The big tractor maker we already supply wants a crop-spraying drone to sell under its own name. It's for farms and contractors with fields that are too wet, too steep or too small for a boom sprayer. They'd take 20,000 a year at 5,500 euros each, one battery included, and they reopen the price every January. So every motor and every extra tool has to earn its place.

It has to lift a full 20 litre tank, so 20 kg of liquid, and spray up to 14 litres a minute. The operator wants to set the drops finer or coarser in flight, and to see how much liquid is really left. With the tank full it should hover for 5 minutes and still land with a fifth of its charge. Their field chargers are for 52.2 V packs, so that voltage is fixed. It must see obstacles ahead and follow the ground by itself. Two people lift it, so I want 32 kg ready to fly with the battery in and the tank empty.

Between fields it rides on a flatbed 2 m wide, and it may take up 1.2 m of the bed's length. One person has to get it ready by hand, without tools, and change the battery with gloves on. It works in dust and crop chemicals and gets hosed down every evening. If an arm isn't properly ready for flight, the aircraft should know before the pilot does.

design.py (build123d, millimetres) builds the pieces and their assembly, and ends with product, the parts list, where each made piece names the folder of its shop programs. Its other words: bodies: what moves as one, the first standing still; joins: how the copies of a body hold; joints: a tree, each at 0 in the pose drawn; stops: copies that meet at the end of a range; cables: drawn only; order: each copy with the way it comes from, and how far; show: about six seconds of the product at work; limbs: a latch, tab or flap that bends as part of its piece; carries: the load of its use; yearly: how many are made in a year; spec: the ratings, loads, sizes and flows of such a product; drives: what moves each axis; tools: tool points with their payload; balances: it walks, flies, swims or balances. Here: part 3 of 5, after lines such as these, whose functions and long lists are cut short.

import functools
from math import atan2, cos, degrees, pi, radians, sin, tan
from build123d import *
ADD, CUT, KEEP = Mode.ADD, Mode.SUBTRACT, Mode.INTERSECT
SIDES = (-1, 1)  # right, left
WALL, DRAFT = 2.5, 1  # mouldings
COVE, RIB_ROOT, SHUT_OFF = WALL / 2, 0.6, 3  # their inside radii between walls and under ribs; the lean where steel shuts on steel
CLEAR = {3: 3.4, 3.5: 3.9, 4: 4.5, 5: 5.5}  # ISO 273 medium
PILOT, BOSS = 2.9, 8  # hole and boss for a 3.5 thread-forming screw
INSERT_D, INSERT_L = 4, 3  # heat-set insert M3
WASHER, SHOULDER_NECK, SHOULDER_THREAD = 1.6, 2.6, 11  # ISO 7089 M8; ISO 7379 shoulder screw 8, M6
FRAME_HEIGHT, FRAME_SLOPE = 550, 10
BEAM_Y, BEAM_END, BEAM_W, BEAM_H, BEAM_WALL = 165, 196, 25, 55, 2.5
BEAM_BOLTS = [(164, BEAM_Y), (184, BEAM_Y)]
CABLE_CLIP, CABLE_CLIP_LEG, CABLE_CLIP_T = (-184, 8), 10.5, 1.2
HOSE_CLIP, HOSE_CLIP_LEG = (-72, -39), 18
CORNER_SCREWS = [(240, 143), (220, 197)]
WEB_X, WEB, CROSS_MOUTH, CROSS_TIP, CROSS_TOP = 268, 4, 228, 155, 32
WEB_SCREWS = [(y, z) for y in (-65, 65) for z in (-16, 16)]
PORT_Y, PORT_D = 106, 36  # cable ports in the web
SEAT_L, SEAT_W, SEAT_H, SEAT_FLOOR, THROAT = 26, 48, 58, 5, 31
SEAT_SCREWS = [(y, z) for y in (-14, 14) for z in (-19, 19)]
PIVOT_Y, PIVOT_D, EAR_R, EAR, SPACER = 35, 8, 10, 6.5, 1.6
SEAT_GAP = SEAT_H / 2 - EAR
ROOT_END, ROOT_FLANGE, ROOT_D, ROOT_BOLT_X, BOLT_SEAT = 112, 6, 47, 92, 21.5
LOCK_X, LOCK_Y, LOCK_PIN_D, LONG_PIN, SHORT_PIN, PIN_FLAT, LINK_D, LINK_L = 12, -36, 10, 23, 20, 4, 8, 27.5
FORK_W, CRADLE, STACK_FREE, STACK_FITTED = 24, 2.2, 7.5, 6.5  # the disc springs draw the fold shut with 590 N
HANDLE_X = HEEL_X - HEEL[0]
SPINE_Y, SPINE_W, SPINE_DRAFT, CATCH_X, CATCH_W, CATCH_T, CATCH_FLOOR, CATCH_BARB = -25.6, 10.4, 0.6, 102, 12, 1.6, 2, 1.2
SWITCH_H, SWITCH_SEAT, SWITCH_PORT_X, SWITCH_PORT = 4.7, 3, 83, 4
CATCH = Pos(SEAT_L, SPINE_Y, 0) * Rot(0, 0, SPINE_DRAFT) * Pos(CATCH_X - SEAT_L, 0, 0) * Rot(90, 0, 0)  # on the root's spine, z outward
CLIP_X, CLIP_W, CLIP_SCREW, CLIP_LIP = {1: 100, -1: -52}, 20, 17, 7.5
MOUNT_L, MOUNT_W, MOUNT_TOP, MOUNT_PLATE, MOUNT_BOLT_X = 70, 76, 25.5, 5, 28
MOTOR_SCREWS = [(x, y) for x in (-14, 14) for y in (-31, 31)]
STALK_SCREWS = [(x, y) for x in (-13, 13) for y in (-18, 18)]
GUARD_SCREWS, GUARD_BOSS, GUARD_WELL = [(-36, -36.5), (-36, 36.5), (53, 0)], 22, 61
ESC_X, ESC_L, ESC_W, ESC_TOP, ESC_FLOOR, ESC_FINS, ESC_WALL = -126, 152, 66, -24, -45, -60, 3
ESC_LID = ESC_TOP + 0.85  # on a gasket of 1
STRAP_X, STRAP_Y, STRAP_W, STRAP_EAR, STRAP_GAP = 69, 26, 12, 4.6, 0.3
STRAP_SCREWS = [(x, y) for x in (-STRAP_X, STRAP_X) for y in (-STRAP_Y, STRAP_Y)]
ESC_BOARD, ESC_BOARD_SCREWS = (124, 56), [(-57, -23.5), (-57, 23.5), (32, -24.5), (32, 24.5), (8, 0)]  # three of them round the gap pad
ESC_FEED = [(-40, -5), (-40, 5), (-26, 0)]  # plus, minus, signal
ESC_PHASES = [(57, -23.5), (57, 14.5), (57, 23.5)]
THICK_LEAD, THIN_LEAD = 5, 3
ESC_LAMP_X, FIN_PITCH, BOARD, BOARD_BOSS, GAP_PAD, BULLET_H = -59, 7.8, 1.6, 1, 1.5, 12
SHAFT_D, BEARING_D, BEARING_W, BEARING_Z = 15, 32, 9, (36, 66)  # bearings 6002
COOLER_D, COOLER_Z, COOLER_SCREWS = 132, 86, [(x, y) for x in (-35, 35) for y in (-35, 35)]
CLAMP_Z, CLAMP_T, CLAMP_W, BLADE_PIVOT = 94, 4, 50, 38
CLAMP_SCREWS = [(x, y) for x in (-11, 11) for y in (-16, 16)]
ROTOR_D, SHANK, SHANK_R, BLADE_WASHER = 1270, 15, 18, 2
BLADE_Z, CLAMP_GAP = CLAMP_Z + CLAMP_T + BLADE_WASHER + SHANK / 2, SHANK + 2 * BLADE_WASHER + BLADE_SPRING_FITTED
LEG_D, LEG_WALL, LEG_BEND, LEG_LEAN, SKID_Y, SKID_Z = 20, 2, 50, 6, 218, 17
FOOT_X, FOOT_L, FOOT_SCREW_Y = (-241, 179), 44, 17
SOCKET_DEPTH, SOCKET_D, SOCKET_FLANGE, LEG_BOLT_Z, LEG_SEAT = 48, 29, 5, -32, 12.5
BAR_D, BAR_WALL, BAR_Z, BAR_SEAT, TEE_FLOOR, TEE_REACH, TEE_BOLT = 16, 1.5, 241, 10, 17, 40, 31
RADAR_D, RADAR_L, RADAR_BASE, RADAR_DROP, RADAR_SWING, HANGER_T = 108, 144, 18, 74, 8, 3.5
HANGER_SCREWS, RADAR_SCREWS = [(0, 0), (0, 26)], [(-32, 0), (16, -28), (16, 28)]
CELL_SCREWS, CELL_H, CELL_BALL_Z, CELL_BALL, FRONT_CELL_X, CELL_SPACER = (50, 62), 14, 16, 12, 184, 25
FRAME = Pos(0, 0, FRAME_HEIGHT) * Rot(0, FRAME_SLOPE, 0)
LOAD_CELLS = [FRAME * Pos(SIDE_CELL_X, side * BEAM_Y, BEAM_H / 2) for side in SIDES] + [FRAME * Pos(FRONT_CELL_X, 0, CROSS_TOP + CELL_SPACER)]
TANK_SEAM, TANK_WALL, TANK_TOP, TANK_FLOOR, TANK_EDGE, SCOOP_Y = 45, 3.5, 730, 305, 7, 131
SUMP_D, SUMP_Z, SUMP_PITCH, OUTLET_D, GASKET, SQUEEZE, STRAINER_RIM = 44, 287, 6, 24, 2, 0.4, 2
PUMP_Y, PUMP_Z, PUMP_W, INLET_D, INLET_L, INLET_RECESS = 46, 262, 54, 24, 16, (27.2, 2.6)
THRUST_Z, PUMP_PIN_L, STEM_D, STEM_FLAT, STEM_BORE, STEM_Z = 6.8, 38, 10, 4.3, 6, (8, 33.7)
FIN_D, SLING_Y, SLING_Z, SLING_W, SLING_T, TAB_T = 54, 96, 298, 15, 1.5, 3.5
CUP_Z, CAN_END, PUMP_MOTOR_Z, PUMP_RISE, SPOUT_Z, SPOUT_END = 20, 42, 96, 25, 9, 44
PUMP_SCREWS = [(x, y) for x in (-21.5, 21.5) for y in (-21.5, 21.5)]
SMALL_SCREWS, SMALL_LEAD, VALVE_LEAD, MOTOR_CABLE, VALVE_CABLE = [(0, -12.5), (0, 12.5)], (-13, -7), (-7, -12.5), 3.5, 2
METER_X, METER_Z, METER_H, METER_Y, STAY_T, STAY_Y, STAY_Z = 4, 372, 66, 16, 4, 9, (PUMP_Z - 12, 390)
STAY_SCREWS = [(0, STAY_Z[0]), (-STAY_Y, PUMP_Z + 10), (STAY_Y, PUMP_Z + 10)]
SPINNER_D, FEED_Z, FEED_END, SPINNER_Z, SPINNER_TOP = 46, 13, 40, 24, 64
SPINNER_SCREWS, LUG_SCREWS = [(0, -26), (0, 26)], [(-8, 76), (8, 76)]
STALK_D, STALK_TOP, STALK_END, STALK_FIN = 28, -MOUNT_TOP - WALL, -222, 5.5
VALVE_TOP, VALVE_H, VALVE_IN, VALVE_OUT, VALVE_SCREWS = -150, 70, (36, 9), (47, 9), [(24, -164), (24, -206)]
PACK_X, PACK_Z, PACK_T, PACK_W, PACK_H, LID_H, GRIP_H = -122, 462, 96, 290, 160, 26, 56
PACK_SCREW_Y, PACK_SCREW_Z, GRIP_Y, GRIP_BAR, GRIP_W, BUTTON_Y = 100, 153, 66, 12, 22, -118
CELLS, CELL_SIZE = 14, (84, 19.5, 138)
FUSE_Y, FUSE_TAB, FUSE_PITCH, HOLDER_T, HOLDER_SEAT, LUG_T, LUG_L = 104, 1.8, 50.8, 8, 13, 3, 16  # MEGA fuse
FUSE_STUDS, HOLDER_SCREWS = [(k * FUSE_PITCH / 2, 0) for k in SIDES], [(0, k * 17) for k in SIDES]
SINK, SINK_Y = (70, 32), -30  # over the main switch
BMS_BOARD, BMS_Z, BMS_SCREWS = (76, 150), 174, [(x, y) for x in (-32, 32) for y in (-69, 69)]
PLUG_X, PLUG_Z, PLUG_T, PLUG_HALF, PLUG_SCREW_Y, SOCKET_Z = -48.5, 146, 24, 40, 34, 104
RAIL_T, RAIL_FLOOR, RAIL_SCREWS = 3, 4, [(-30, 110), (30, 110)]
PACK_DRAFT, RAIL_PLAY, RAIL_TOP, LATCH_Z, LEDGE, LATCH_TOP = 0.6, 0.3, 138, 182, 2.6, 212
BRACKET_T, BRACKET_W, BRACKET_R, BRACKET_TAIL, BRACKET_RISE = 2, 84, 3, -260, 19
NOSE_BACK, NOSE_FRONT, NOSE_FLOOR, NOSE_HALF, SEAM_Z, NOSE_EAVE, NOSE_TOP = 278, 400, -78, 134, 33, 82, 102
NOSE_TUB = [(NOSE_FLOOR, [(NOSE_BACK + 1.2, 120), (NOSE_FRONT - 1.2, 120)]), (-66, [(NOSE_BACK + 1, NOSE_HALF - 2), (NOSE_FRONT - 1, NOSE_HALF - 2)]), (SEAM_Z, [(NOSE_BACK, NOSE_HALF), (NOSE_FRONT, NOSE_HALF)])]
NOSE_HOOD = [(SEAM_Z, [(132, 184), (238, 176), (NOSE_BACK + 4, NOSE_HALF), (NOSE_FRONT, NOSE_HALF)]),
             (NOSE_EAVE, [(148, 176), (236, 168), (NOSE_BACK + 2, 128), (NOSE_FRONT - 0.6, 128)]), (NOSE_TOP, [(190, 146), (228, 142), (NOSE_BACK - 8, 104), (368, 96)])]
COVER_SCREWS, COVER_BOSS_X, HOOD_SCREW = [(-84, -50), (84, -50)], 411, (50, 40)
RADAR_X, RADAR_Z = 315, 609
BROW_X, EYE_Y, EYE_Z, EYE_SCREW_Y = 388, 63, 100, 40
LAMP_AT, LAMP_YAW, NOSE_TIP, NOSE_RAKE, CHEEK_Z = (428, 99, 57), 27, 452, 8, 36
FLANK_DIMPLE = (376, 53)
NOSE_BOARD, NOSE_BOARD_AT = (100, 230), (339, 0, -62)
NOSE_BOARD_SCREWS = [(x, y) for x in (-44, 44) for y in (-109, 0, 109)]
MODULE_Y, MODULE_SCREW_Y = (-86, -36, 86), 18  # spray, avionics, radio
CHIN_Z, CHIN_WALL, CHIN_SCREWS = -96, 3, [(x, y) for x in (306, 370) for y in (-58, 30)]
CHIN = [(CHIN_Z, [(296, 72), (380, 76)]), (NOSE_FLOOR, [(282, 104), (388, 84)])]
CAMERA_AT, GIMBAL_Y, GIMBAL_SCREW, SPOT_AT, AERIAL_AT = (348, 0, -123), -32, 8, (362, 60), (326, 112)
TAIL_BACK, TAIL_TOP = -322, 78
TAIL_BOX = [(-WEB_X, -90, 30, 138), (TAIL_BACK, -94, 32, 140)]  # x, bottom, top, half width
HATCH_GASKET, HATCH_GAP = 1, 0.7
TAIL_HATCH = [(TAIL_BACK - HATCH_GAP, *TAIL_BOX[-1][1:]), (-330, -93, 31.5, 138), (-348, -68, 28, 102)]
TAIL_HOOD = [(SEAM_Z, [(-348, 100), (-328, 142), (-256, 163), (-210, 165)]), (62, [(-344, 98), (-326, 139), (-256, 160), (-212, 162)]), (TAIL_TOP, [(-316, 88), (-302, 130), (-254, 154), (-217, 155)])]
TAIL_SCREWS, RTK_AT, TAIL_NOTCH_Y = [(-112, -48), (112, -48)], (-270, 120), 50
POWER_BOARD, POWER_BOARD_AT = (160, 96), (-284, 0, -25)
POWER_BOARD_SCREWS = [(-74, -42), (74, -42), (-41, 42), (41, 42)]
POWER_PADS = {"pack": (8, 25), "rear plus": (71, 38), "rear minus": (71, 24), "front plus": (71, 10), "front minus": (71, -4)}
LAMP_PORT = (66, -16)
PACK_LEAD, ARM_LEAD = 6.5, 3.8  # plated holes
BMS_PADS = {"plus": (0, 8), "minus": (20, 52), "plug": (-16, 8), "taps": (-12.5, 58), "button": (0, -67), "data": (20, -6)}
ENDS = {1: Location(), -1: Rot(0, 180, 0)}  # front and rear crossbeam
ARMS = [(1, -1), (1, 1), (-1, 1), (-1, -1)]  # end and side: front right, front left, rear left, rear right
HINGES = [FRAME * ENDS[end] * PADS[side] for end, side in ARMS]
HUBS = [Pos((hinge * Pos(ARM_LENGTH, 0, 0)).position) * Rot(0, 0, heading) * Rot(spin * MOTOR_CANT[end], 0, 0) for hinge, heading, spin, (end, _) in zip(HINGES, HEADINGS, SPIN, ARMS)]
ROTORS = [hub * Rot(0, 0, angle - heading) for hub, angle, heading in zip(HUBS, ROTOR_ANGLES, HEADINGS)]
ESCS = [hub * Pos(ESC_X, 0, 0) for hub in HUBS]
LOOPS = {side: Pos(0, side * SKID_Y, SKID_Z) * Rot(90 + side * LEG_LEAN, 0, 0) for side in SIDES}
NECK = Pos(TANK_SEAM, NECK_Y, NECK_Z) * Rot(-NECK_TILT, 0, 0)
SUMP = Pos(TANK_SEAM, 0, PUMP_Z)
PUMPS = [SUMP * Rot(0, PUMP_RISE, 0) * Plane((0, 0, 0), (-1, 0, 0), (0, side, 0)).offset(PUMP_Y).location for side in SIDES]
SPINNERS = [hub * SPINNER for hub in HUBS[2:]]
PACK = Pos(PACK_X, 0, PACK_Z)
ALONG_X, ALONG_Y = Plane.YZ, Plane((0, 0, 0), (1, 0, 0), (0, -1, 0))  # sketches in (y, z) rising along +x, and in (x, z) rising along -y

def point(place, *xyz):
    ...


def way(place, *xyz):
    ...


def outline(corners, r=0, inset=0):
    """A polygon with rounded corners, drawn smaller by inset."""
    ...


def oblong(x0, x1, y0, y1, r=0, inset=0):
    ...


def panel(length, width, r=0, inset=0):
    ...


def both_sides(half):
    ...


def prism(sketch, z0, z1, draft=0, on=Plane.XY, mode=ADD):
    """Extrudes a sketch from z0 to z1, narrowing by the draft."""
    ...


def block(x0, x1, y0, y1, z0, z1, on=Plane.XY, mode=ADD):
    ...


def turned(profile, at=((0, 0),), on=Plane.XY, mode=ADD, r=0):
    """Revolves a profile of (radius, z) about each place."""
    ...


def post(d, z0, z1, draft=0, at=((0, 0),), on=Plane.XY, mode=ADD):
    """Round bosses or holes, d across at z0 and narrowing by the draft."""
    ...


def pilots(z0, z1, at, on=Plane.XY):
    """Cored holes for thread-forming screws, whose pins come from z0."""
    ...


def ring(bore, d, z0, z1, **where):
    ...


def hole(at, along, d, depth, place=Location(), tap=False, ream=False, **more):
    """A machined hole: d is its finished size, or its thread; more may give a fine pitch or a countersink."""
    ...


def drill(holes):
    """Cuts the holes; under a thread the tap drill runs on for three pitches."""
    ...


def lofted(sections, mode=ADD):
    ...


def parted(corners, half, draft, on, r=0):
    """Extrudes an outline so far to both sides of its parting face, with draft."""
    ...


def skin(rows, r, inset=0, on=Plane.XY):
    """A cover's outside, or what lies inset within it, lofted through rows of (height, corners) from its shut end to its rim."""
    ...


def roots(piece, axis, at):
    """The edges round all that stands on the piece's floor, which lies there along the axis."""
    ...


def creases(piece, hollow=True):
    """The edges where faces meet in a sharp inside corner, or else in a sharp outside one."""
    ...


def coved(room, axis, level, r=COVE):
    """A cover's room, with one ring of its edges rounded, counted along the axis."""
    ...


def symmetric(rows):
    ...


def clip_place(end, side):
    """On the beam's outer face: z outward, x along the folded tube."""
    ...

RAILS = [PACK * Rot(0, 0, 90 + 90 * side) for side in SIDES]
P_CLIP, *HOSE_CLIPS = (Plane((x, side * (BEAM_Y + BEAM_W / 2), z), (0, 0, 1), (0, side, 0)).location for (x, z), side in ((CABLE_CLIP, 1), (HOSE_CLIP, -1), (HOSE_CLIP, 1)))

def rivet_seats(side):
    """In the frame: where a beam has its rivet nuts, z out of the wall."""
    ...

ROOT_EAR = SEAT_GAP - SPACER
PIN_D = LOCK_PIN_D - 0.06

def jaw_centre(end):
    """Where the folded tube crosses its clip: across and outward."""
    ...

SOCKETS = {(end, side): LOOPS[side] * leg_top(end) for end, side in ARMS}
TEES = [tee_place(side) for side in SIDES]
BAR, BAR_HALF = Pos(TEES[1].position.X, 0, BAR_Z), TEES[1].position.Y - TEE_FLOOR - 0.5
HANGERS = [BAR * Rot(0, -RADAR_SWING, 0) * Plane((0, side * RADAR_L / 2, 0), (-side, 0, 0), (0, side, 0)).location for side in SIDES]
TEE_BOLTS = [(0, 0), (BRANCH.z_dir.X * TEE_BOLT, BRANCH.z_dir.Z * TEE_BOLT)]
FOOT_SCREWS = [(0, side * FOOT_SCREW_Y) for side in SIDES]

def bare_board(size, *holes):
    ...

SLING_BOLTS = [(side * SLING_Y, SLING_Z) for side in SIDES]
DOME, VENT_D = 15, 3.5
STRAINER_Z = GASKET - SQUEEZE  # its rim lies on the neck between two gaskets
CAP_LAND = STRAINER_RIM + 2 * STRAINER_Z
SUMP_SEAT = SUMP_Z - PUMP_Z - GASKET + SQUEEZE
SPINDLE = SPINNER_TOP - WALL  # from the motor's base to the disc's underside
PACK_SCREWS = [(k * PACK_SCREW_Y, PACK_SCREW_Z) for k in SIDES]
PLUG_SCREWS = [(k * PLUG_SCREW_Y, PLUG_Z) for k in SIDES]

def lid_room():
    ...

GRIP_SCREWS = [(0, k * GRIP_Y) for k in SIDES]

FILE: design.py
def make_battery_lid():
    top, inside, end = PACK_H + LID_H, PACK_T / 2 - WALL, PACK_W / 2
    bosses, well = BMS_SCREWS + [(x, FUSE_Y + y) for x, y in HOLDER_SCREWS], Plane((0, SINK_Y, 0))
    with BuildPart() as lid:
        prism(panel(PACK_T, PACK_W - 3, 8), PACK_H, top, 2)
        fillet(lid.edges().group_by(Axis.Z)[-1], 3)
        prism(oblong(-15, 15, -end - LEDGE, 3.5 - end), PACK_H, LATCH_Z, PACK_DRAFT)  # ledge for the latch
        prism(oblong(-12, 12, 1 - end, 6 - end), PACK_H, LATCH_Z - 3, PACK_DRAFT, mode=CUT)
        add(lid_room(), mode=CUT)
        prism(panel(SINK[0] + 5, SINK[1] + 5, 3), top - 1, BMS_Z + 0.5, DRAFT, well)
        fillet(roots(lid, Axis.Z, top - WALL), COVE)
        prism(panel(SINK[0] + 0.8, SINK[1] + 0.8, 0.8), top, BMS_Z, DRAFT, well, CUT)
        for k in SIDES:
            for y, _ in PACK_SCREWS:  # tabs inside the case
                prism(oblong(k * (inside - 3.2), k * (inside - 0.1), y - 6, y + 6), PACK_H, PACK_SCREW_Z - 5, 0.6)
                lofted([Pos(0, 0, PACK_H) * oblong(k * (inside - 3.2), k * (inside + 0.5), y - 6, y + 6), Pos(0, 0, top - 2) * oblong(k * (inside - 3.6), k * (inside - 0.4), y - 6.5, y + 6.5)])
        post(BOSS, top - 1, BMS_Z, DRAFT, bosses)
        fillet(roots(lid, Axis.Z, top - WALL).filter_by(lambda edge: edge.is_closed), RIB_ROOT)
        pilots(BMS_Z, top - 1.2, bosses)
        post(INSERT_D, -60, 60, at=PACK_SCREWS, on=ALONG_X, mode=CUT)
        post(CLEAR[3.5], top - 3, top, at=GRIP_SCREWS, mode=CUT)
        post(12.2, top - 3, top, at=[(0, BUTTON_Y)], mode=CUT)
    return lid.part


def make_heat_sink():
    with BuildPart() as sink:
        prism(panel(*SINK), 0, 3)
        with GridLocations((SINK[0] - 1.5) / 12, 0, 13, 1):
            Box(1.5, SINK[1], 11, align=(Align.CENTER, Align.CENTER, Align.MIN))
    return sink.part


def make_battery_handle():
    """An arch of I section with room for a gloved hand."""
    def arch(foot):
        half = [(GRIP_Y + 8, GRIP_H), (GRIP_Y + 8, foot), (GRIP_Y - 8, foot), (GRIP_Y - 8, GRIP_H - GRIP_BAR)]
        return half + [(-y, z) for y, z in reversed(half)]

    def rounded(foot, inset):
        with BuildSketch() as shape:
            add(outline(arch(foot), 0, inset))
            fillet(shape.vertices().group_by(Axis.Y)[2], 24 - inset)
            fillet(shape.vertices().filter_by_position(Axis.Y, GRIP_H - GRIP_BAR - 0.1, GRIP_H - GRIP_BAR / 2), 10 + inset)
        return shape.sketch

    with BuildPart() as handle:
        for k in SIDES:
            lofted([ALONG_X.offset(k * x) * rounded(-2, inset) for x, inset in ((0, 0), (GRIP_W / 2 - 1.5, 0.3), (GRIP_W / 2, 1.2))])
            prism(rounded(0, 3), k * GRIP_W / 2, k * 1.5, DRAFT, ALONG_X, CUT)
            fillet(creases(handle.part).filter_by_position(Axis.X, k * 1.5 - 0.01, k * 1.5 + 0.01), COVE)
        for _, y in GRIP_SCREWS:
            parted([(y - BOSS / 2, -1), (y + BOSS / 2, -1), (y + BOSS / 2, 17), (y - BOSS / 2, 17)], BOSS / 2, DRAFT, ALONG_X, 1)
        block(-GRIP_W, GRIP_W, -100, 100, -3, 0, mode=CUT)
        pilots(0, 15, GRIP_SCREWS)
    return handle.part


def make_cell():
    with BuildPart() as cell:
        prism(panel(*CELL_SIZE[:2], 2), 0, CELL_SIZE[2])
    return cell.part


def make_main_fuse():
    with BuildPart() as fuse:
        prism(panel(29, 19, 2), -4.2, 6.5)
        prism(panel(68.6, 16.2, 3), 0, FUSE_TAB)
        post(8.6, 0, FUSE_TAB, at=FUSE_STUDS, mode=CUT)
    return fuse.part


STUD_END = HOLDER_SEAT + 15


def make_fuse_holder():
    with BuildPart() as holder:
        prism(panel(74, 24, 4), 0, HOLDER_T)
        prism(panel(12, 44, 4), 0, WALL)
        for k, (x, _) in zip(SIDES, FUSE_STUDS):  # a notch in the wall keeps each lug from turning
            block(-37, 37, k * 10, k * 12, WALL, HOLDER_SEAT + 4)
            block(x - 8.2, x + 8.2, k * 10, k * 12, HOLDER_SEAT, STUD_END, mode=CUT)
        post(16, 0, HOLDER_SEAT, at=FUSE_STUDS)
        post(8, 0, STUD_END, at=FUSE_STUDS)
        post(CLEAR[3.5], 0, WALL, at=HOLDER_SCREWS, mode=CUT)
    return holder.part


def make_braid_lug():
    with BuildPart() as lug:
        prism(oblong(-8, 8, -9, LUG_L, 2), 0, LUG_T)
        post(8.4, 0, LUG_T, mode=CUT)
    return lug.part


def make_battery_board():
    return bare_board(BMS_BOARD, (4.3, BMS_SCREWS), (PACK_LEAD, [(BMS_PADS[name][0], k * BMS_PADS[name][1]) for name, k in (("plus", -1), ("minus", 1), ("plug", -1), ("plug", 1))]))


def make_button():
    with BuildPart() as button:
        turned([(0, -16), (6, -16), (6, 0), (8, 0), (7, 2), (4.5, 2), (4.5, 3), (0, 3)])
    return button.part


BLADES = [(PLUG_X - PLUG_T / 2, 5 * k) for k in range(-5, 6)]  # five for each pole, and one with the data contacts


def make_battery_plug():
    with BuildPart() as plug:
        prism(oblong(PLUG_X - PLUG_T, PLUG_X, -PLUG_HALF, PLUG_HALF, 2), PLUG_Z - 12, PLUG_Z + 12)
        post(4, PLUG_X - 7, PLUG_X, at=PLUG_SCREWS, on=ALONG_X, mode=CUT)
        for x, y in BLADES:
            lofted([Pos(x, y, PLUG_Z + z) * panel(*size) for z, size in ((-12, (18, 4.2)), (-8, (13.4, 1.5)), (3, (13.4, 1.5)))], CUT)  # funnel, and sprung contacts
    return plug.part


def make_battery_socket():
    with BuildPart() as socket:
        prism(oblong(PLUG_X - PLUG_T, PLUG_X - 1, -PLUG_HALF, PLUG_HALF, 2), SOCKET_Z - 7, PLUG_Z - 12.3)
        post(4, PLUG_X - PLUG_T, PLUG_X - PLUG_T + 8, at=[(y, SOCKET_Z) for y, _ in PLUG_SCREWS], on=ALONG_X, mode=CUT)
        for x, y in BLADES:
            lofted([Pos(x, y, PLUG_Z + z) * panel(*size) for z, size in ((-13, (12, 1.5)), (-1, (12, 1.5)), (2, (8, 0.5)))])
    return socket.part


def bracket_corner():
    """In the frame: where the bracket's inner faces would meet, the one on the crossbeam and the upright one behind the socket."""
    back, slope = PACK_X + PLUG_X - PLUG_T - BRACKET_T, radians(FRAME_SLOPE)
    return (back + CROSS_TOP * sin(slope)) / cos(slope)


BRACKET_BEND = 90 + FRAME_SLOPE
BRACKET_KNEE = bracket_corner() - BRACKET_R * tan(radians(BRACKET_BEND / 2))


def make_socket_bracket():
    knee = Axis((BRACKET_KNEE, 0, BRACKET_R - CROSS_TOP), (0, -1, 0))
    section = ALONG_X.offset(BRACKET_KNEE) * oblong(-BRACKET_W / 2, BRACKET_W / 2, -CROSS_TOP - BRACKET_T, -CROSS_TOP)
    with BuildPart() as bracket:
        extrude(section, BRACKET_TAIL - BRACKET_KNEE)
        revolve(section, knee, BRACKET_BEND)
        extrude(section.rotate(knee, BRACKET_BEND), BRACKET_RISE)
        post(CLEAR[4], -40, -30, at=[(-FRONT_CELL_X - x, 0) for x in CELL_SCREWS], mode=CUT)
        post(CLEAR[4], PLUG_X - PLUG_T - 4, PLUG_X, at=[(y, SOCKET_Z) for y, _ in PLUG_SCREWS], on=Plane(FRAME.inverse() * PACK * ALONG_X.location), mode=CUT)
    return bracket.part


RAIL_BACK = BEAM_Y - BEAM_W / 2


def make_battery_rail():
    """A channel with a floor for the battery's end. It follows the case's draft, and opens to a funnel."""
    def section(grown, bottom, top):
        def half(z):
            return PACK_T / 2 + RAIL_PLAY + grown - (PACK_H - z) * tan(radians(PACK_DRAFT))
        knee = RAIL_TOP - 14
        side = [(half(bottom), bottom), (half(knee), knee), (half(knee) + (top - knee) / 4, top)]
        return side + [(-x, z) for x, z in reversed(side)]

    end = PACK_W / 2
    with BuildPart() as rail:
        prism(outline(section(3.3, -RAIL_FLOOR, RAIL_TOP), 1.5), RAIL_BACK, end - 18, DRAFT, ALONG_Y)
        prism(outline(section(0.1, -0.15, RAIL_TOP + 4), 1.8), end - 19, RAIL_BACK - RAIL_T, 0.55, ALONG_Y, CUT)
        fillet(rail.edges().group_by(Axis.Y)[1].sort_by(Axis.Z)[:-1], COVE)
        for x in (-36, 36):
            prism(oblong(x - 1.2, x + 1.2, 6, RAIL_TOP - 2), RAIL_BACK - 1, end - 2, 2, ALONG_Y)  # guide rib
        fillet(roots(rail, Axis.Y, RAIL_T - RAIL_BACK), RIB_ROOT)
        lofted([Pos(0, 0, z) * panel(80, 2 * x + PACK_W - PACK_T) for x, z in section(0, 1, RAIL_TOP)[:3]], CUT)
        prism(oblong(-28, 28, 16, 66, 5), end, RAIL_BACK + 1, 2, ALONG_Y, CUT)
        post(CLEAR[4], end, RAIL_BACK, at=RAIL_SCREWS, on=ALONG_Y, mode=CUT)
    return rail.part


def make_latch_rail():
    """The right rail has the only latch: one hand bends its bow back with 20 N, the other lifts the battery."""
    with BuildPart() as rail:
        add(make_battery_rail())
        prism(oblong(-46, 46, RAIL_TOP - 8, LATCH_TOP, 6), RAIL_BACK, RAIL_BACK - RAIL_T, 2, ALONG_Y)
        prism(oblong(-31, 31, RAIL_TOP + 2, LATCH_Z - 2, 5), RAIL_BACK - RAIL_T, RAIL_BACK + 1, 2, ALONG_Y, CUT)
        for x in (-10, 0, 10):  # barbs
            lofted([ALONG_Y.offset(RAIL_BACK - RAIL_T) * oblong(x - 1.4, x + 1.4, LATCH_Z, LATCH_Z + 14), ALONG_Y.offset(PACK_W / 2 + RAIL_PLAY) * oblong(x - 1.2, x + 1.2, LATCH_Z + 0.05, LATCH_Z + 2)])
    return rail.part


# ---------------------------------------------------------------- nose and tail

PORTS = [(y, 0) for y in (-PORT_Y, PORT_Y)]
LAMP_PORTS = [(side * LAMP_PORT[0], LAMP_PORT[1]) for side in SIDES]
HOOD_SCREWS = [(k * HOOD_SCREW[0], HOOD_SCREW[1]) for k in SIDES]
AERIALS = [(AERIAL_AT[0], side * AERIAL_AT[1]) for side in SIDES]
MAST = FRAME.inverse() * Pos(RADAR_X, 0, RADAR_Z)
LAMPS = [Pos(LAMP_AT[0], side * LAMP_AT[1], LAMP_AT[2]) * Rot(0, 0, side * LAMP_YAW) * ALONG_X.location for side in SIDES]


def tub_body(inset=0):
    return skin(symmetric(NOSE_TUB), 7, inset)


def tub_room():
    """Front and back wall thicken by 1 mm toward the floor."""
    (z, ((back, half), (front, _))), *rows = NOSE_TUB
    room = skin(symmetric([(z, [(back + 1, half), (front - 1, half)]), *rows]), 7, WALL)
    return coved(coved(room, Axis.Z, 2), Axis.Z, 0)

def make_nose_tub():
    bosses = [(NOSE_BOARD_AT[0] + x, y) for x, y in NOSE_BOARD_SCREWS]
    inside, (y, z) = NOSE_FRONT - WALL, HOOD_SCREW
    with BuildPart() as tub:
        add(tub_body())
        post(BOSS, NOSE_BACK + 2, WEB_X, DRAFT, WEB_SCREWS, ALONG_X)
        post(PORT_D + 5, NOSE_BACK + 2, WEB_X, DRAFT, PORTS, ALONG_X)
        post(BOSS, NOSE_FRONT - 2, COVER_BOSS_X, DRAFT, COVER_SCREWS, ALONG_X)
        fillet(creases(tub.part), RIB_ROOT)
        add(tub_room(), mode=CUT)
        post(BOSS, NOSE_FLOOR + 1, NOSE_BOARD_AT[2], DRAFT, bosses)
        fillet(roots(tub, Axis.Z, NOSE_FLOOR + WALL), RIB_ROOT)
        for k in SIDES:  # ribs under the tabs
            lofted([Pos(0, 0, NOSE_FLOOR + 1) * oblong(inside - 4.3, inside - 0.5, k * y - 7.2, k * y + 7.2), Pos(0, 0, SEAM_Z) * oblong(inside - 3.2, inside + 0.5, k * y - 6, k * y + 6)])
        fillet(creases(tub.part).filter_by_position(Axis.Y, -y - 8, y + 8), RIB_ROOT)
        for k in SIDES:  # tabs inside the hood
            prism(oblong(inside - 3.2, inside - 0.1, k * y - 6, k * y + 6), SEAM_Z, z + 5, 0.6)
        pilots(NOSE_BOARD_AT[2], NOSE_FLOOR + 2, bosses)
        pilots(WEB_X, NOSE_BACK + 1, WEB_SCREWS, ALONG_X)
        pilots(COVER_BOSS_X, NOSE_FRONT - 1, COVER_SCREWS, ALONG_X)
        post(INSERT_D, inside - 4, NOSE_FRONT, at=HOOD_SCREWS, on=ALONG_X, mode=CUT)
        post(PORT_D, WEB_X, NOSE_BACK + 5, DRAFT, PORTS, ALONG_X, CUT)
        post(THIN_LEAD + 2.1, NOSE_FRONT, inside - 2, DRAFT, LAMP_PORTS, ALONG_X, CUT)
        post(3, NOSE_FLOOR, NOSE_FLOOR + 3, at=[(inside - 4, 0)], mode=CUT)  # drain
        post(CLEAR[3.5], NOSE_FLOOR, NOSE_FLOOR + 3, at=CHIN_SCREWS, mode=CUT)
        post(6.4, NOSE_FLOOR, NOSE_FLOOR + 3, at=AERIALS, mode=CUT)
        post(14, NOSE_FLOOR, NOSE_FLOOR + 3, at=[SPOT_AT, (CAMERA_AT[0], GIMBAL_Y + 4)], mode=CUT)  # leads of spotlight and camera
    return tub.part


@functools.cache
def hood_body(inset=0):
    with BuildPart() as body:
        add(skin(symmetric(NOSE_HOOD[::-1]), 7, inset))
        prism(oblong(330, BROW_X, -82, 82, 7, inset), 70, EYE_Z + 13 - inset, 0.6)  # brow
        r = RADAR_D / 2 + 1 - inset
        turned([(0, -34), (r + 8, -34), (r, -inset), (0, -inset)], on=Plane(MAST))  # level seat of the radar
    return body.part


@functools.cache
def hood_room():
    """What lies inside the wall, with every crease rounded that points outward."""
    room = hood_body(WALL)
    return room.fillet(COVE, creases(room, False).filter_by_position(Axis.Z, SEAM_Z + 1, 2 * NOSE_TOP))


def screw_wells(body, end):
    """Wells from a hood's top down to the crossbeam."""
    at = [(end * CORNER_SCREWS[0][0], side * CORNER_SCREWS[0][1]) for side in SIDES]
    with BuildPart() as wells:
        turned([(0, SEAM_Z), (7.7, SEAM_Z), (9, 110), (0, 110)], at)
        add(body, mode=KEEP)
        post(15.4, SEAM_Z, CROSS_TOP, 3, at)
    add(wells.part)
    turned([(0, CROSS_TOP - 1), (CLEAR[5] / 2, CROSS_TOP - 1), (CLEAR[5] / 2, CROSS_TOP + 3), (5.4, CROSS_TOP + 3), (6.8, 112), (0, 112)], at, mode=CUT)


TANK_GAP = both_sides([(100, 166), (212, 98)])


def flank_dimple(side):
    """A slanted finger notch, by which the hood is lifted."""
    with BuildSketch() as notch:
        with Locations(FLANK_DIMPLE):
            SlotOverall(24, 8, rotation=55)
    with BuildPart() as dimple:
        prism(notch.sketch, side * (NOSE_HALF + 2), side * (NOSE_HALF - 4), 5, ALONG_Y)
        add(hood_body(WALL / 2), mode=CUT)
    return dimple.part


def make_nose_hood():
    with BuildPart() as hood:
        add(hood_body())
        fillet(creases(hood.part), COVE)
        add(hood_room(), mode=CUT)
        screw_wells(hood_body(WALL / 2), 1)
        add([flank_dimple(side) for side in SIDES], mode=CUT)
        prism(outline(TANK_GAP, 10), 130, 20, DRAFT, mode=CUT)
        post(12.4, BROW_X - 5, BROW_X + 1, at=[(k * EYE_Y, EYE_Z) for k in SIDES], on=ALONG_X, mode=CUT)
        post(CLEAR[3], BROW_X - 5, BROW_X + 1, at=[(k * EYE_SCREW_Y, EYE_Z) for k in SIDES], on=ALONG_X, mode=CUT)
        post(CLEAR[3], NOSE_FRONT - 5, NOSE_FRONT + 1, at=HOOD_SCREWS, on=ALONG_X, mode=CUT)
        post(4.8, 100, 130, at=[tuple(point(MAST, x, y, -WALL / 2))[:2] for x, y in RADAR_SCREWS], mode=CUT)
        post(16, 100, 130, at=[(MAST.position.X, 0)], mode=CUT)
    return hood.part


@functools.cache
def cover_body(inset=0):
    """The nose's face: a block cut by its facets."""
    facets = [Plane((NOSE_TIP, 0, NOSE_EAVE), z_dir=way(Rot(0, NOSE_RAKE, 0), 1, 0, 0)), Plane((NOSE_FRONT, 0, NOSE_EAVE + 2), z_dir=(0.03, 0, 1)),
              Plane((NOSE_FRONT, 0, NOSE_FLOOR), z_dir=(0.05, 0, -1)), Plane((NOSE_FRONT + 12, 0, NOSE_FLOOR), z_dir=(2, 0, -1))]
    for side, lamp in zip(SIDES, LAMPS):
        cheek = Plane((LAMP_AT[0], side * LAMP_AT[1], CHEEK_Z), z_dir=way(Rot(0, NOSE_RAKE, 0) * Rot(0, 0, side * LAMP_YAW), 1, 0, 0))
        facets += [Plane(lamp), cheek, Plane((NOSE_FRONT, side * NOSE_HALF, 0), z_dir=(0.1, side, 0)), Plane((NOSE_FRONT, side * 112, NOSE_FLOOR), z_dir=(0.1, side, -0.7))]
    with BuildPart() as body:
        block(NOSE_FRONT - 20, 480, -160, 160, -100, 100)
        for facet in facets:
            split(bisect_by=facet.offset(-inset), keep=Keep.BOTTOM)
        fillet(body.edges().filter_by(lambda edge: edge.center().X > NOSE_FRONT - 19), 5 - inset)
        split(bisect_by=ALONG_X.offset(NOSE_FRONT + 0.3), keep=Keep.TOP)
    return body.part


def make_nose_cover():
    with BuildPart() as cover:
        add(nose_cover_moulding())
        drill(COVER_HOLES)
    return cover.part


COVER_HOLES = [hole((0, 0, 0), (0, 0, -1), 6.4, 4, lamp) for lamp in LAMPS]


def nose_cover_moulding():
    with BuildPart() as wells:
        post(13.5, 440, COVER_BOSS_X, DRAFT, COVER_SCREWS, ALONG_X)
        add(cover_body(WALL / 2), mode=KEEP)
    with BuildPart() as cover:
        add(cover_body())
        add(cover_body(WALL), mode=CUT)
        add(wells.part)
        post(9, 440, COVER_BOSS_X + WALL, DRAFT, COVER_SCREWS, ALONG_X, CUT)
        post(CLEAR[3.5], COVER_BOSS_X, COVER_BOSS_X + 3, at=COVER_SCREWS, on=ALONG_X, mode=CUT)
        for y in (-44, 0, 44):
            for z in (-58, -48):  # vents
                prism(oblong(y - 19, y + 19, z - 2.6, z + 2.6, 2), 435, 410, DRAFT, ALONG_X, CUT)
    return cover.part


def stud(length=11):
    """The hollow M6 stud by which a lamp or an antenna is held, and through which its lead runs."""
    post(6, -length, 0)


def make_headlamp():
    with BuildPart() as lamp:
        prism(panel(56, 34, 15), 0, 4, 10)
        post(20, 2, 5, at=[(-13, 0), (13, 0)], mode=CUT)
        stud()
    return lamp.part


def make_headlamp_lens():
    with BuildPart() as lens:
        turned([(0, 2), (8, 2), (7, 4), (4, 5.5), (0, 6)])
    return lens.part


def make_vision_unit():
    face = BROW_X - WALL - 0.4
    with BuildPart() as unit:
        prism(oblong(-73, 73, EYE_Z - 8, EYE_Z + 8, 3), face - 20, face, on=ALONG_X)
        post(12, face, BROW_X + 0.5, at=[(k * EYE_Y, EYE_Z) for k in SIDES], on=ALONG_X)
        post(3, face - 7, face, at=[(k * EYE_SCREW_Y, EYE_Z) for k in SIDES], on=ALONG_X, mode=CUT)
    return unit.part


def chin_body(inset=0):
    return skin(symmetric(CHIN), 10, inset)


def chin_room():
    return coved(chin_body(CHIN_WALL), Axis.Z, 0, CHIN_WALL / 2)


GIMBAL_SCREWS = [(CAMERA_AT[0] + k * GIMBAL_SCREW, CAMERA_AT[2]) for k in SIDES]


def make_camera_mount():
    x, _, z = CAMERA_AT
    with BuildPart() as chin:
        add(chin_body())
        prism(outline([(x - 20, CHIN_Z + 8), (x + 20, CHIN_Z + 8), (x + 14, z - 14), (x - 14, z - 14)], 6), -GIMBAL_Y, 4 - GIMBAL_Y, 2, ALONG_Y)
        fillet(roots(chin, Axis.Z, CHIN_Z), COVE)
        add(chin_room(), mode=CUT)
        post(BOSS, CHIN_Z + 1, NOSE_FLOOR, DRAFT, CHIN_SCREWS)
        fillet(roots(chin, Axis.Z, CHIN_Z + CHIN_WALL), RIB_ROOT)
        pilots(NOSE_FLOOR, CHIN_Z + WALL, CHIN_SCREWS)
        post(6.4, CHIN_Z, CHIN_Z + 4, at=[SPOT_AT, (x, GIMBAL_Y + 4)], mode=CUT)
        post(CLEAR[3], -GIMBAL_Y, 4 - GIMBAL_Y, at=GIMBAL_SCREWS, on=ALONG_Y, mode=CUT)
    return chin.part


def make_gimbal_motor():
    with BuildPart() as motor:
        post(28, -GIMBAL_Y, -GIMBAL_Y - 8, on=ALONG_Y)
        post(10, -GIMBAL_Y, 16, on=ALONG_Y)
        post(3, -GIMBAL_Y, -GIMBAL_Y - 6, at=[(k * GIMBAL_SCREW, 0) for k in SIDES], on=ALONG_Y, mode=CUT)
    return motor.part


def make_camera():
    with BuildPart() as camera:
        post(40, -18, -GIMBAL_Y - 8.3, on=ALONG_Y)
        fillet(camera.edges().filter_by(GeomType.CIRCLE), 5)
        turned([(0, 0), (11, 0), (11, 23), (8, 23), (7, 21.5), (0, 22.5)], on=Plane(Rot(0, 90 - FRAME_SLOPE, 0)))
        post(10.1, 15.8, 30, on=ALONG_Y, mode=CUT)
    return camera.part


def make_spotlight():
    with BuildPart() as light:
        turned([(0, 0), (7, 0), (7, 8), (12, 13), (12, 34), (7, 41), (0, 42)])
        stud()
    return light.part


def make_radio_antenna():
    with BuildPart() as antenna:
        turned([(0, 0), (6, 0), (6, 18), (4, 24), (3.5, 108), (0, 110)])
        stud()
    return antenna.part


def make_positioning_antenna():
    with BuildPart() as antenna:
        turned([(0, 0), (21, 0), (20, 6), (18, 8), (17, 34), (14, 37), (0, 37)])
        stud()
    return antenna.part


MODULE_SCREWS = [(0, y + k * MODULE_SCREW_Y) for y in MODULE_Y for k in SIDES]


def make_nose_board():
    return bare_board(NOSE_BOARD, (4.3, NOSE_BOARD_SCREWS), (3.2, MODULE_SCREWS))


def make_module():
    with BuildPart() as module:
        prism(panel(40, 46, 4), 0, 26)
        for x in range(-15, 16, 6):
            block(x - 1, x + 1, -20, 20, 26, 34)
        block(-5, 5, -10, 10, 0, 11, mode=CUT)  # socket for the board's header
        post(3, 0, 8, at=[(0, k * MODULE_SCREW_Y) for k in SIDES], mode=CUT)
    return module.part


def tail_rim(low, top, half):
    return [(-half, top), (-half, low + 22), (22 - half, low), (half - 22, low), (half, low + 22), (half, top)]


def tail_body(rows, inset=0):
    return skin([(x, tail_rim(*row)) for x, *row in rows], 7, inset, ALONG_X)


def box_room():
    return coved(tail_body(TAIL_BOX, WALL), Axis.X, -1)


def hatch_room():
    round_knee = coved(tail_body(TAIL_HATCH[::-1], WALL), Axis.X, 2, 2)
    return coved(round_knee, Axis.X, 0, 1)


POWER = Plane(POWER_BOARD_AT, (0, -1, 0), (-1, 0, 0))  # the power board faces the hatch


def tail_notch():
    with BuildPart() as notch:
        prism(oblong(TAIL_NOTCH_Y - 6, TAIL_NOTCH_Y + 6, -98, -86), TAIL_BACK, TAIL_BACK + 11.2, 3, ALONG_X)  # for the radar's lead; its corners drain the box
    return notch.part


def make_port_seal(lanes, middle=PORT_Y, without=None):
    with BuildPart() as seal:
        post(1.05 * PORT_D, -(WEB + WALL) / 2, (WEB + WALL) / 2, on=ALONG_X)
        for name, (y, z, d) in lanes.items():
            if name != without:
                post(d, -WEB, WEB, at=[(y - middle, z)], on=ALONG_X, mode=CUT)
    return seal.part


def make_hatch_gasket():
    rim = tail_rim(*TAIL_BOX[-1][1:])
    with BuildPart() as gasket:
        prism(outline(rim, 7), TAIL_BACK, TAIL_BACK - HATCH_GASKET, on=ALONG_X)
        prism(outline(rim, 7, WALL), TAIL_BACK, TAIL_BACK - HATCH_GASKET, on=ALONG_X, mode=CUT)
    return gasket.part


def make_grommet():
    with BuildPart() as grommet:
        turned([(2.5, -3), (6.4, -3), (6.4, -1.5), (5.5, -1.5), (5.5, 1.5), (6.4, 1.5), (6.4, 3), (2.5, 3)])
    return grommet.part


def make_tail_box():
    floor = -WEB_X - WALL
    with BuildPart() as box:
        add(tail_body(TAIL_BOX))
        add(box_room(), mode=CUT)
        post(BOSS, floor, floor - 9, DRAFT, WEB_SCREWS, ALONG_X)
        post(BOSS, POWER_BOARD_AT[0] - floor, 0, DRAFT, POWER_BOARD_SCREWS, POWER)
        turned([(0, floor), (7.5, floor), (5.6, TAIL_BACK + 7), (4, TAIL_BACK + 5), (3.8, TAIL_BACK), (0, TAIL_BACK)], TAIL_SCREWS, ALONG_X)  # hollow posts for the hatch
        fillet(roots(box, Axis.X, floor), COVE)
        post(10, -WEB_X, TAIL_BACK + 9, 2.4, TAIL_SCREWS, ALONG_X, CUT)
        pilots(TAIL_BACK + 10, TAIL_BACK, TAIL_SCREWS, ALONG_X)
        pilots(-WEB_X, -WEB_X - 10, WEB_SCREWS, ALONG_X)
        pilots(0, -13, POWER_BOARD_SCREWS, POWER)
        post(PORT_D, -WEB_X, floor, at=PORTS + [(0, 0)], on=ALONG_X, mode=CUT)
        add(tail_notch(), mode=CUT)
    return box.part


def make_tail_hatch():
    with BuildPart() as wells:
        post(13.5, -352, TAIL_BACK, DRAFT, TAIL_SCREWS, ALONG_X)
        add(tail_body(TAIL_HATCH[::-1], WALL / 2), mode=KEEP)
    with BuildPart() as hatch:
        add(tail_body(TAIL_HATCH[::-1]))
        add(hatch_room(), mode=CUT)
        add(wells.part)
        fillet(creases(hatch.part), RIB_ROOT)
        post(12, TAIL_BACK - HATCH_GAP, TAIL_BACK, 5, TAIL_SCREWS, ALONG_X)  # these stop on the box's posts, and set the gasket's squeeze
        post(9, -352, TAIL_BACK - WALL, DRAFT, TAIL_SCREWS, ALONG_X, CUT)
        post(CLEAR[3.5], TAIL_BACK, TAIL_BACK - 3, at=TAIL_SCREWS, on=ALONG_X, mode=CUT)
    return hatch.part


def tail_hood_body(inset=0):
    return skin(symmetric(TAIL_HOOD[::-1]), 8, inset)


def tail_hood_room():
    round_knee = coved(tail_hood_body(WALL), Axis.Z, 2)
    return coved(round_knee, Axis.Z, -1)


def make_tail_hood():
    with BuildPart() as hood:
        add(tail_hood_body())
        add(tail_hood_room(), mode=CUT)
        screw_wells(tail_hood_body(WALL / 2), -1)
        fillet(roots(hood, Axis.Z, TAIL_TOP - WALL), RIB_ROOT)
        post(6.4, TAIL_TOP - 3, TAIL_TOP, at=[(RTK_AT[0], side * RTK_AT[1]) for side in SIDES], mode=CUT)
    return hood.part


def make_power_board():
    u, v = POWER_PADS["pack"]
    return bare_board(POWER_BOARD, (4.3, POWER_BOARD_SCREWS), (PACK_LEAD, [(-u, v), (u, v)]))


# ---------------------------------------------------------------- standard parts

HEADS = {"ISO4762": {4: (7, 4, 3), 5: (8.5, 5, 4), 8: (13, 8, 6)}, "ISO7380": {3: (5.7, 1.65, 2), 4: (7.6, 2.2, 2.5), 5: (9.5, 2.75, 3), 8: (14, 4.4, 5)}, "TAPPING": {3.5: (6.6, 2.9, 2.2)}}  # across, high, key
NUTS = {4: (7, 3.2, 5), 5: (8, 4.7, 6.2), 6: (10, 5.2, 7), 8: (13, 6.8, 9.2)}  # ISO 10511: flats, hexagon, high


def make_screw(name):
    kind, size = name.split()
    d, length = map(float, size.lstrip("M").split("x"))
    across, high, key = HEADS[kind][d]
    crown = [(across / 2, 0.9 * high), (0.45 * across, high)] if kind == "ISO4762" else [(across / 2, 0.2 * high), (0.42 * across, 0.6 * high), (0.24 * across, high)]
    with BuildPart() as screw:
        turned([(0, -length), (0.38 * d, -length), (d / 2, 0.12 * d - length), (d / 2, 0), (across / 2, 0), *crown, (0, high)])
        with BuildSketch(Plane.XY.offset(high)):
            RegularPolygon(key / 2, 6, major_radius=False)
        extrude(amount=-0.55 * high, mode=CUT)
    return screw.part


def make_shoulder_screw(length):
    """The ground shoulder lies under the head, and the thread beyond it."""
    neck, tip = -length - SHOULDER_NECK, -length - SHOULDER_THREAD
    with BuildPart() as screw:
        turned([(0, tip), (2.4, tip), (3, tip + 0.6), (3, neck), (2.3, neck), (2.3, -length), (4, -length), (4, 0), (6.5, 0), (6.5, 5), (6, 5.5), (0, 5.5)])
        with BuildSketch(Plane.XY.offset(5.5)):
            RegularPolygon(2, 6, major_radius=False)
        extrude(amount=-3.3, mode=CUT)
    return screw.part


def make_flange_nut(d, flange, high):
    with BuildPart() as nut:
        add(make_nut(d, NUTS[d][0], high))
        ring(d, flange, 0, 1.2)
    return nut.part


def make_nut(d, flats=None, high=None):
    flats, hexagon, high = (flats, high, high) if flats else NUTS[d]
    with BuildPart() as nut:
        with BuildSketch():
            RegularPolygon(flats / 2, 6, major_radius=False)
        extrude(amount=hexagon)
        post(0.94 * flats, 0, high)
        post(d, 0, high, mode=CUT)
    return nut.part


def make_washer(bore, d, thick):
    with BuildPart() as washer:
        ring(bore, d, 0, thick)
    return washer.part


def make_insert():
    with BuildPart() as insert:
        ring(3, INSERT_D, -INSERT_L, 0)
    return insert.part


def make_rod(d, length):
    with BuildPart() as rod:
        post(d, -length, 0)
    return rod.part


def make_o_ring(bore, cord):
    with BuildPart() as seal:
        Torus((bore + cord) / 2, cord / 2)
    return seal.part


# ---------------------------------------------------------------- where every copy lies

def fasten(places, spots, z, out=1, on=Plane.XY):
    """Places of screws or nuts that bear at height z of a plane, with their heads toward out."""
    return [place * on.location * Pos(x, y, z) * Rot(90 - 90 * out, 0, 0) for place in places for x, y in spots]


def each(places, *shifts):
    return [place * shift for place in places for shift in shifts]


def upright(hinge):
    """The same hinge with z upward, so that bolts hang by their heads."""
    return hinge if way(hinge, 0, 0, 1).Z > 0 else hinge * Rot(180, 0, 0)


def corners(spots):
    return [(end * x, side * y) for end, side in ARMS for x, y in spots]


HERE, FLIP = [(0, 0)], Rot(180, 0, 0)
PIVOTS = [upright(hinge * Pos(SEAT_L, PIVOT_Y, 0)) for hinge in HINGES]
CLIPS = [FRAME * clip_place(end, side) for end, side in ARMS]
FEET = [Pos(x, side * SKID_Y, SKID_Z) for side in SIDES for x in FOOT_X]
SHANKS = each(ROTORS, Pos(BLADE_PIVOT, 0, BLADE_Z), Rot(0, 0, 180) * Pos(BLADE_PIVOT, 0, BLADE_Z))
BLADE_PINS = each(SHANKS, Pos(0, 0, CLAMP_Z + CLAMP_T - BLADE_Z))
REAR_RADAR = HANGERS[1] * Pos(0, -RADAR_DROP, 0) * Rot(0, 180, 0)
NOSE = FRAME * Pos(NOSE_BOARD_AT)
PORT_SEALS = {(end, side): FRAME * Pos(end * (WEB_X + (WALL - WEB) / 2), side * PORT_Y, 0) * Rot(0, 0, 180 * (side < 0)) for end in SIDES for side in (-1, 0, 1)}
METER = Pos(METER_X - STAY_T, 0, METER_Z)
BMS = PACK * Pos(0, 0, BMS_Z) * FLIP
HOLDER = PACK * Pos(0, FUSE_Y, BMS_Z) * FLIP
LUGS = [HOLDER * Pos(x, y, HOLDER_SEAT + FUSE_TAB) * Rot(0, 0, 180 * (x < 0)) for x, y in FUSE_STUDS]
HEADLAMPS, SPOT = each([FRAME], *LAMPS), fasten([FRAME], [SPOT_AT], CHIN_Z, -1)
RADIOS, RTKS = fasten([FRAME], AERIALS, NOSE_FLOOR, -1), fasten([FRAME], [(RTK_AT[0], side * RTK_AT[1]) for side in SIDES], TAIL_TOP)
PUMP_MOTORS, SPINNER_MOTORS = each(PUMPS, Pos(0, 0, PUMP_MOTOR_Z) * FLIP), each(SPINNERS, Pos(0, 0, SPINDLE) * FLIP)
MOUNT_BOLTS = [(k * MOUNT_BOLT_X, 0) for k in SIDES]

PLACES = {
    "Crossbeam": each([FRAME], *ENDS.values()),
    "Right beam": [FRAME * Pos(0, -BEAM_Y, 0)],
    "Left beam": [FRAME * Pos(0, BEAM_Y, 0)],
    "Rivet nut": each([FRAME], *rivet_seats(-1), *rivet_seats(1)),
    "Beam sleeve": fasten([FRAME], corners(BEAM_BOLTS), BEAM_WALL - BEAM_H / 2),
    "Cable clip": [FRAME * P_CLIP],
    "Hose clip": each([FRAME], *HOSE_CLIPS),
    "Cable clip screw": fasten([FRAME * P_CLIP], [(CABLE_CLIP_LEG, 0)], 2 * CABLE_CLIP_T) + fasten(each([FRAME], *HOSE_CLIPS), [(HOSE_CLIP_LEG, 0)], 2 * CABLE_CLIP_T),
    "Beam bolt": fasten([FRAME], corners(BEAM_BOLTS), -CROSS_TOP - SOCKET_FLANGE, -1),
    "Beam nut": fasten([FRAME], corners(BEAM_BOLTS), CROSS_TOP),
    "Hinge seat": HINGES,
    "Seat screw": fasten(HINGES, SEAT_SCREWS, SEAT_FLOOR, on=ALONG_X),
    "Fold grommet": HINGES,
    "Fold switch": each(HINGES, CATCH * Pos(0, 0, CATCH_FLOOR)),
    "Switch grommet": each(HINGES, CATCH * Pos(SWITCH_PORT_X - CATCH_X, 0, 0)),
    "Arm root": HINGES,
    "Pivot bolt": fasten(PIVOTS, HERE, SEAT_H / 2 + WASHER),
    "Pivot nut": fasten(PIVOTS, HERE, -SEAT_H / 2 - WASHER, -1),
    "Pivot washer": each(PIVOTS, Pos(0, 0, SEAT_H / 2), FLIP * Pos(0, 0, SEAT_H / 2)),
    "Pivot spacer": each(HINGES, Pos(SEAT_L, PIVOT_Y, ROOT_EAR), Pos(SEAT_L, PIVOT_Y, -SEAT_GAP)),
    "Long pin": each(HINGES, Pos(LOCK_X, LOCK_Y, 0)),
    "Link screw": fasten(HINGES, [(LOCK_Y, 0)], HANDLE_X + PIN_FLAT + STACK_FITTED, on=ALONG_X),
    "Link sleeve": fasten(HINGES, [(LOCK_Y, 0)], LOCK_X + PIN_D / 2, on=ALONG_X),
    "Lock springs": fasten(HINGES, [(LOCK_Y, 0)], HANDLE_X + PIN_FLAT, on=ALONG_X),
    "Short pin": each(HINGES, Pos(HANDLE_X, LOCK_Y, 0)),
    "Lock handle": each(HINGES, Pos(HANDLE_X, LOCK_Y, 0)),
    "Lock catch": each(HINGES, CATCH),
    "Catch screw": fasten(each(HINGES, CATCH), HERE, CATCH_FLOOR + SWITCH_SEAT),
    "Front clip": CLIPS[:2],
    "Rear clip": CLIPS[2:],
    "Clip liner": [clip * Pos(0, *jaw_centre(end)) for clip, (end, _) in zip(CLIPS, ARMS)],
    "Clip screw": fasten(CLIPS, [(-CLIP_SCREW, 0), (CLIP_SCREW, 0)], 3.35),
    "Load cell": LOAD_CELLS,
    "Load cell screw": fasten(LOAD_CELLS[:2], [(x, 0) for x in CELL_SCREWS], CELL_H),
    "Front cell spacer": fasten(LOAD_CELLS[2:], [(x, 0) for x in CELL_SCREWS], -CELL_SPACER),
    "Front cell screw": fasten(LOAD_CELLS[2:], [(x, 0) for x in CELL_SCREWS], CELL_H),
    "Landing loop": list(LOOPS.values()),
    "Front right socket": [SOCKETS[1, -1]],
    "Front left socket": [SOCKETS[1, 1]],
    "Rear left socket": [SOCKETS[-1, 1]],
    "Rear right socket": [SOCKETS[-1, -1]],
    "Socket screw": fasten([FRAME], corners(CORNER_SCREWS), -CROSS_TOP - SOCKET_FLANGE, -1),
    "Leg screw": fasten(SOCKETS.values(), [(0, LEG_BOLT_Z)], LEG_SEAT, on=ALONG_Y),
    "Leg nut": fasten(SOCKETS.values(), [(0, LEG_BOLT_Z)], -LEG_SEAT, -1, ALONG_Y),
    "Tee": TEES,
    "Tee screw": fasten(TEES, HERE, LEG_SEAT, on=ALONG_Y),
    "Tee nut": fasten(TEES, HERE, -LEG_SEAT, -1, ALONG_Y),
    "Crossbar": [BAR],
    "Bar screw": fasten(TEES, TEE_BOLTS[1:], BAR_SEAT, on=ALONG_Y),
    "Bar nut": fasten(TEES, TEE_BOLTS[1:], -BAR_SEAT, -1, ALONG_Y),
    "Radar hanger": HANGERS,
    "Hanger bolt": fasten(HANGERS, [(0, 8)], BAR_SEAT, on=ALONG_X),
    "Hanger nut": fasten(HANGERS, [(0, 8)], -BAR_SEAT, -1, ALONG_X),
    "Hanger screw": fasten(HANGERS, [(x, y - RADAR_DROP) for x, y in HANGER_SCREWS], HANGER_T),
    "Rear radar base": [REAR_RADAR],
    "Rear radome": [REAR_RADAR],
    "Foot": FEET,
    "Foot strap": FEET,
    "Foot screw": fasten(FEET, FOOT_SCREWS, STRAP_EAR),
    "Front right tube": [HUBS[0]],
    "Front left tube": [HUBS[1]],
    "Rear left tube": [HUBS[2]],
    "Rear right tube": [HUBS[3]],
    "Root bolt": fasten(map(upright, HINGES), [(ROOT_BOLT_X, 0)], BOLT_SEAT),
    "Root nut": fasten(map(upright, HINGES), [(ROOT_BOLT_X, 0)], -BOLT_SEAT, -1),
    "Motor mount": HUBS,
    "Mount bolt": fasten(HUBS, MOUNT_BOLTS, BOLT_SEAT, on=ALONG_Y),
    "Mount nut": fasten(HUBS, MOUNT_BOLTS, -BOLT_SEAT, -1, ALONG_Y),
    "Lower guard": HUBS,
    "Upper guard": HUBS,
    "Guard screw": fasten(HUBS, GUARD_SCREWS, GUARD_BOSS - WALL, -1),
    "Well screw": fasten(HUBS[:2], STALK_SCREWS, STALK_TOP, -1),
    "Controller case": ESCS,
    "Lamp window": ESCS,
    "Gap pad": ESCS,
    "Controller board": each(ESCS, Pos(0, 0, ESC_FLOOR + BOARD_BOSS)),
    "Phase socket": fasten(ESCS, ESC_PHASES, ESC_FLOOR + BOARD_BOSS + BOARD),
    "Controller board screw": fasten(ESCS, ESC_BOARD_SCREWS, ESC_FLOOR + BOARD_BOSS + BOARD),
    "Controller gasket": each(ESCS, Pos(0, 0, ESC_TOP)),
    "Controller lid": ESCS,
    "Feed seal": fasten(ESCS, ESC_FEED[:2] + ESC_PHASES, ESC_LID),
    "Lead seal": fasten(ESCS, ESC_FEED[2:], ESC_LID),
    "Controller strap": each(ESCS, Pos(-STRAP_X, 0, 0), Pos(STRAP_X, 0, 0)),
    "Strap screw": fasten(ESCS, STRAP_SCREWS, STRAP_EAR),
    "Stator base": HUBS,
    "Motor screw": fasten(HUBS, MOTOR_SCREWS, MOUNT_TOP - MOUNT_PLATE, -1),
    "Stator stack": HUBS,
    "Stator winding": HUBS,
    "Magnet ring": ROTORS,
    "Bearing outer ring": each(HUBS, *(Pos(0, 0, z) for z in BEARING_Z)),
    "Bearing inner ring": each(ROTORS, *(Pos(0, 0, z) for z in BEARING_Z)),
    "End cap": HUBS,
    "Bell": ROTORS,
    "Motor shaft": ROTORS,
    "Circlip": ROTORS,
    "Cooling cover": ROTORS,
    "Cooling cover screw": fasten(ROTORS, COOLER_SCREWS, COOLER_Z + 2),
    "Clamp plate": each(ROTORS, Pos(0, 0, CLAMP_Z), Pos(0, 0, CLAMP_Z + CLAMP_T + CLAMP_GAP)),
    "Clamp spacer": fasten(ROTORS, CLAMP_SCREWS, CLAMP_Z + CLAMP_T),
    "Clamp screw": fasten(ROTORS, CLAMP_SCREWS, CLAMP_Z + 2 * CLAMP_T + CLAMP_GAP),
    "CCW blade": SHANKS[2:4] + SHANKS[6:8],
    "CW blade": SHANKS[0:2] + SHANKS[4:6],
    "CCW spar": SHANKS[2:4] + SHANKS[6:8],
    "CW spar": SHANKS[0:2] + SHANKS[4:6],
    "Blade washer": each(SHANKS, Pos(0, 0, -SHANK / 2 - BLADE_WASHER), Pos(0, 0, SHANK / 2)),
    "Blade spring": each(SHANKS, Pos(0, 0, SHANK / 2 + BLADE_WASHER)),
    "Blade bush": BLADE_PINS,
    "Blade bolt": fasten(BLADE_PINS, HERE, CLAMP_GAP + CLAMP_T + WASHER),
    "Blade bolt washer": each(BLADE_PINS, Pos(0, 0, CLAMP_GAP + CLAMP_T), FLIP * Pos(0, 0, CLAMP_T)),
    "Blade nut": fasten(BLADE_PINS, HERE, -CLAMP_T - WASHER, -1),
    "Stalk": HUBS[2:],
    "Stalk screw": fasten(HUBS[2:], STALK_SCREWS, STALK_TOP - 3.2, -1),
    "Valve": HUBS[2:],
    "Valve screw": fasten(HUBS[2:], VALVE_SCREWS, STALK_FIN / 2, on=ALONG_Y),
    "Atomiser housing": SPINNERS,
    "Lug screw": fasten(SPINNERS, LUG_SCREWS, STALK_FIN / 2, on=ALONG_Y),
    "Lug nut": fasten(SPINNERS, LUG_SCREWS, -1.5 * STALK_FIN, -1, ALONG_Y),
    "Atomiser stator": SPINNER_MOTORS,
    "Atomiser rotor": SPINNER_MOTORS,
    "Atomiser motor screw": fasten(SPINNERS, SMALL_SCREWS, SPINNER_TOP),
    "Motor lead seal": fasten(SPINNERS, [SMALL_LEAD], SPINDLE) + fasten(PUMPS, [SMALL_LEAD], PUMP_MOTOR_Z),
    "Valve lead seal": fasten(SPINNERS, [VALVE_LEAD], SPINDLE),
    "Feed cover": SPINNERS,
    "Feed screw": fasten(SPINNERS, SPINNER_SCREWS, SPINNER_Z - 3, -1),
    "Shaft seal": each(SPINNERS, Pos(0, 0, SPINNER_Z - 5)),
    "Elbow": SPINNERS,
    "Lower disc": SPINNERS,
    "Upper disc": SPINNERS,
    "Disc nut": fasten(SPINNERS, HERE, 0, -1),
    "Tank": [NECK],
    "Cap gasket": each([NECK], Pos(0, 0, STRAINER_Z - GASKET), Pos(0, 0, CAP_LAND - GASKET)),
    "Strainer": [NECK * Pos(0, 0, STRAINER_Z)],
    "Filler cap": [NECK],

    "Vent valve": [NECK * Pos(0, 0, DOME)],
    "Sump nut": [SUMP],
    "Sump ring": [SUMP],
    "Manifold": [SUMP],
    "Sump gasket": [SUMP * Pos(0, 0, SUMP_SEAT)],
    "Outlet filter": [SUMP * Pos(0, 0, SUMP_SEAT)],
    "Inlet seal": each(PUMPS, Pos(0, 0, -INLET_RECESS[1] / 2)),
    "Pump casing": PUMPS,
    "Pump O-ring": each(PUMPS, Pos(0, 0, CUP_Z - 0.78)),
    "Pump cup": PUMPS,
    "Pump pin": each(PUMPS, Pos(0, 0, CAN_END - 2)),
    "Thrust washer": each(PUMPS, Pos(0, 0, THRUST_Z)),
    "Hose connector": PUMPS,
    "Impeller": PUMPS,
    "Impeller bush": each(PUMPS, Pos(0, 0, STEM_Z[0] - 0.1)),
    "Inner magnet": each(PUMPS, Pos(0, 0, CUP_Z + 3)),
    "Outer magnet": PUMPS,
    "Pump stator": PUMP_MOTORS,
    "Pump rotor": PUMP_MOTORS,
    "Pump housing": PUMPS,
    "Pump motor screw": fasten(PUMPS, SMALL_SCREWS, PUMP_MOTOR_Z + WALL),
    "Pump screw": fasten(PUMPS, PUMP_SCREWS, CUP_Z + 6),
    "Pump clip": [SUMP * Rot(0, 0, 90 - 90 * side) * Pos(0, SLING_Y, 0) for side in SIDES],
    "Pump clip screw": fasten([Location()], SLING_BOLTS, TANK_SEAM + TAB_T / 2 + SLING_T, on=ALONG_X),
    "Pump clip nut": fasten([Location()], SLING_BOLTS, TANK_SEAM - TAB_T / 2 - SLING_T, -1, ALONG_X),
    "Meter stay": [Pos(METER_X - STAY_T, 0, STAY_Z[0]) * ALONG_X.location],
    "Stay screw": fasten([Location()], STAY_SCREWS, METER_X - STAY_T, -1, ALONG_X),
    "Flow meter": [METER],
    "Meter screw": fasten([Location()], [(k * STAY_Y, STAY_Z[1]) for k in SIDES], METER_X, on=ALONG_X),
    "Battery rail": RAILS[1:],
    "Latch rail": RAILS[:1],
    "Rail screw": fasten(RAILS, RAIL_SCREWS, RAIL_BACK - RAIL_T, -1, ALONG_Y),
    "Socket bracket": [FRAME],
    "Bracket screw": fasten([FRAME], [(-FRONT_CELL_X - x, 0) for x in CELL_SCREWS], -CROSS_TOP - BRACKET_T, -1),
    "Battery socket": [PACK],
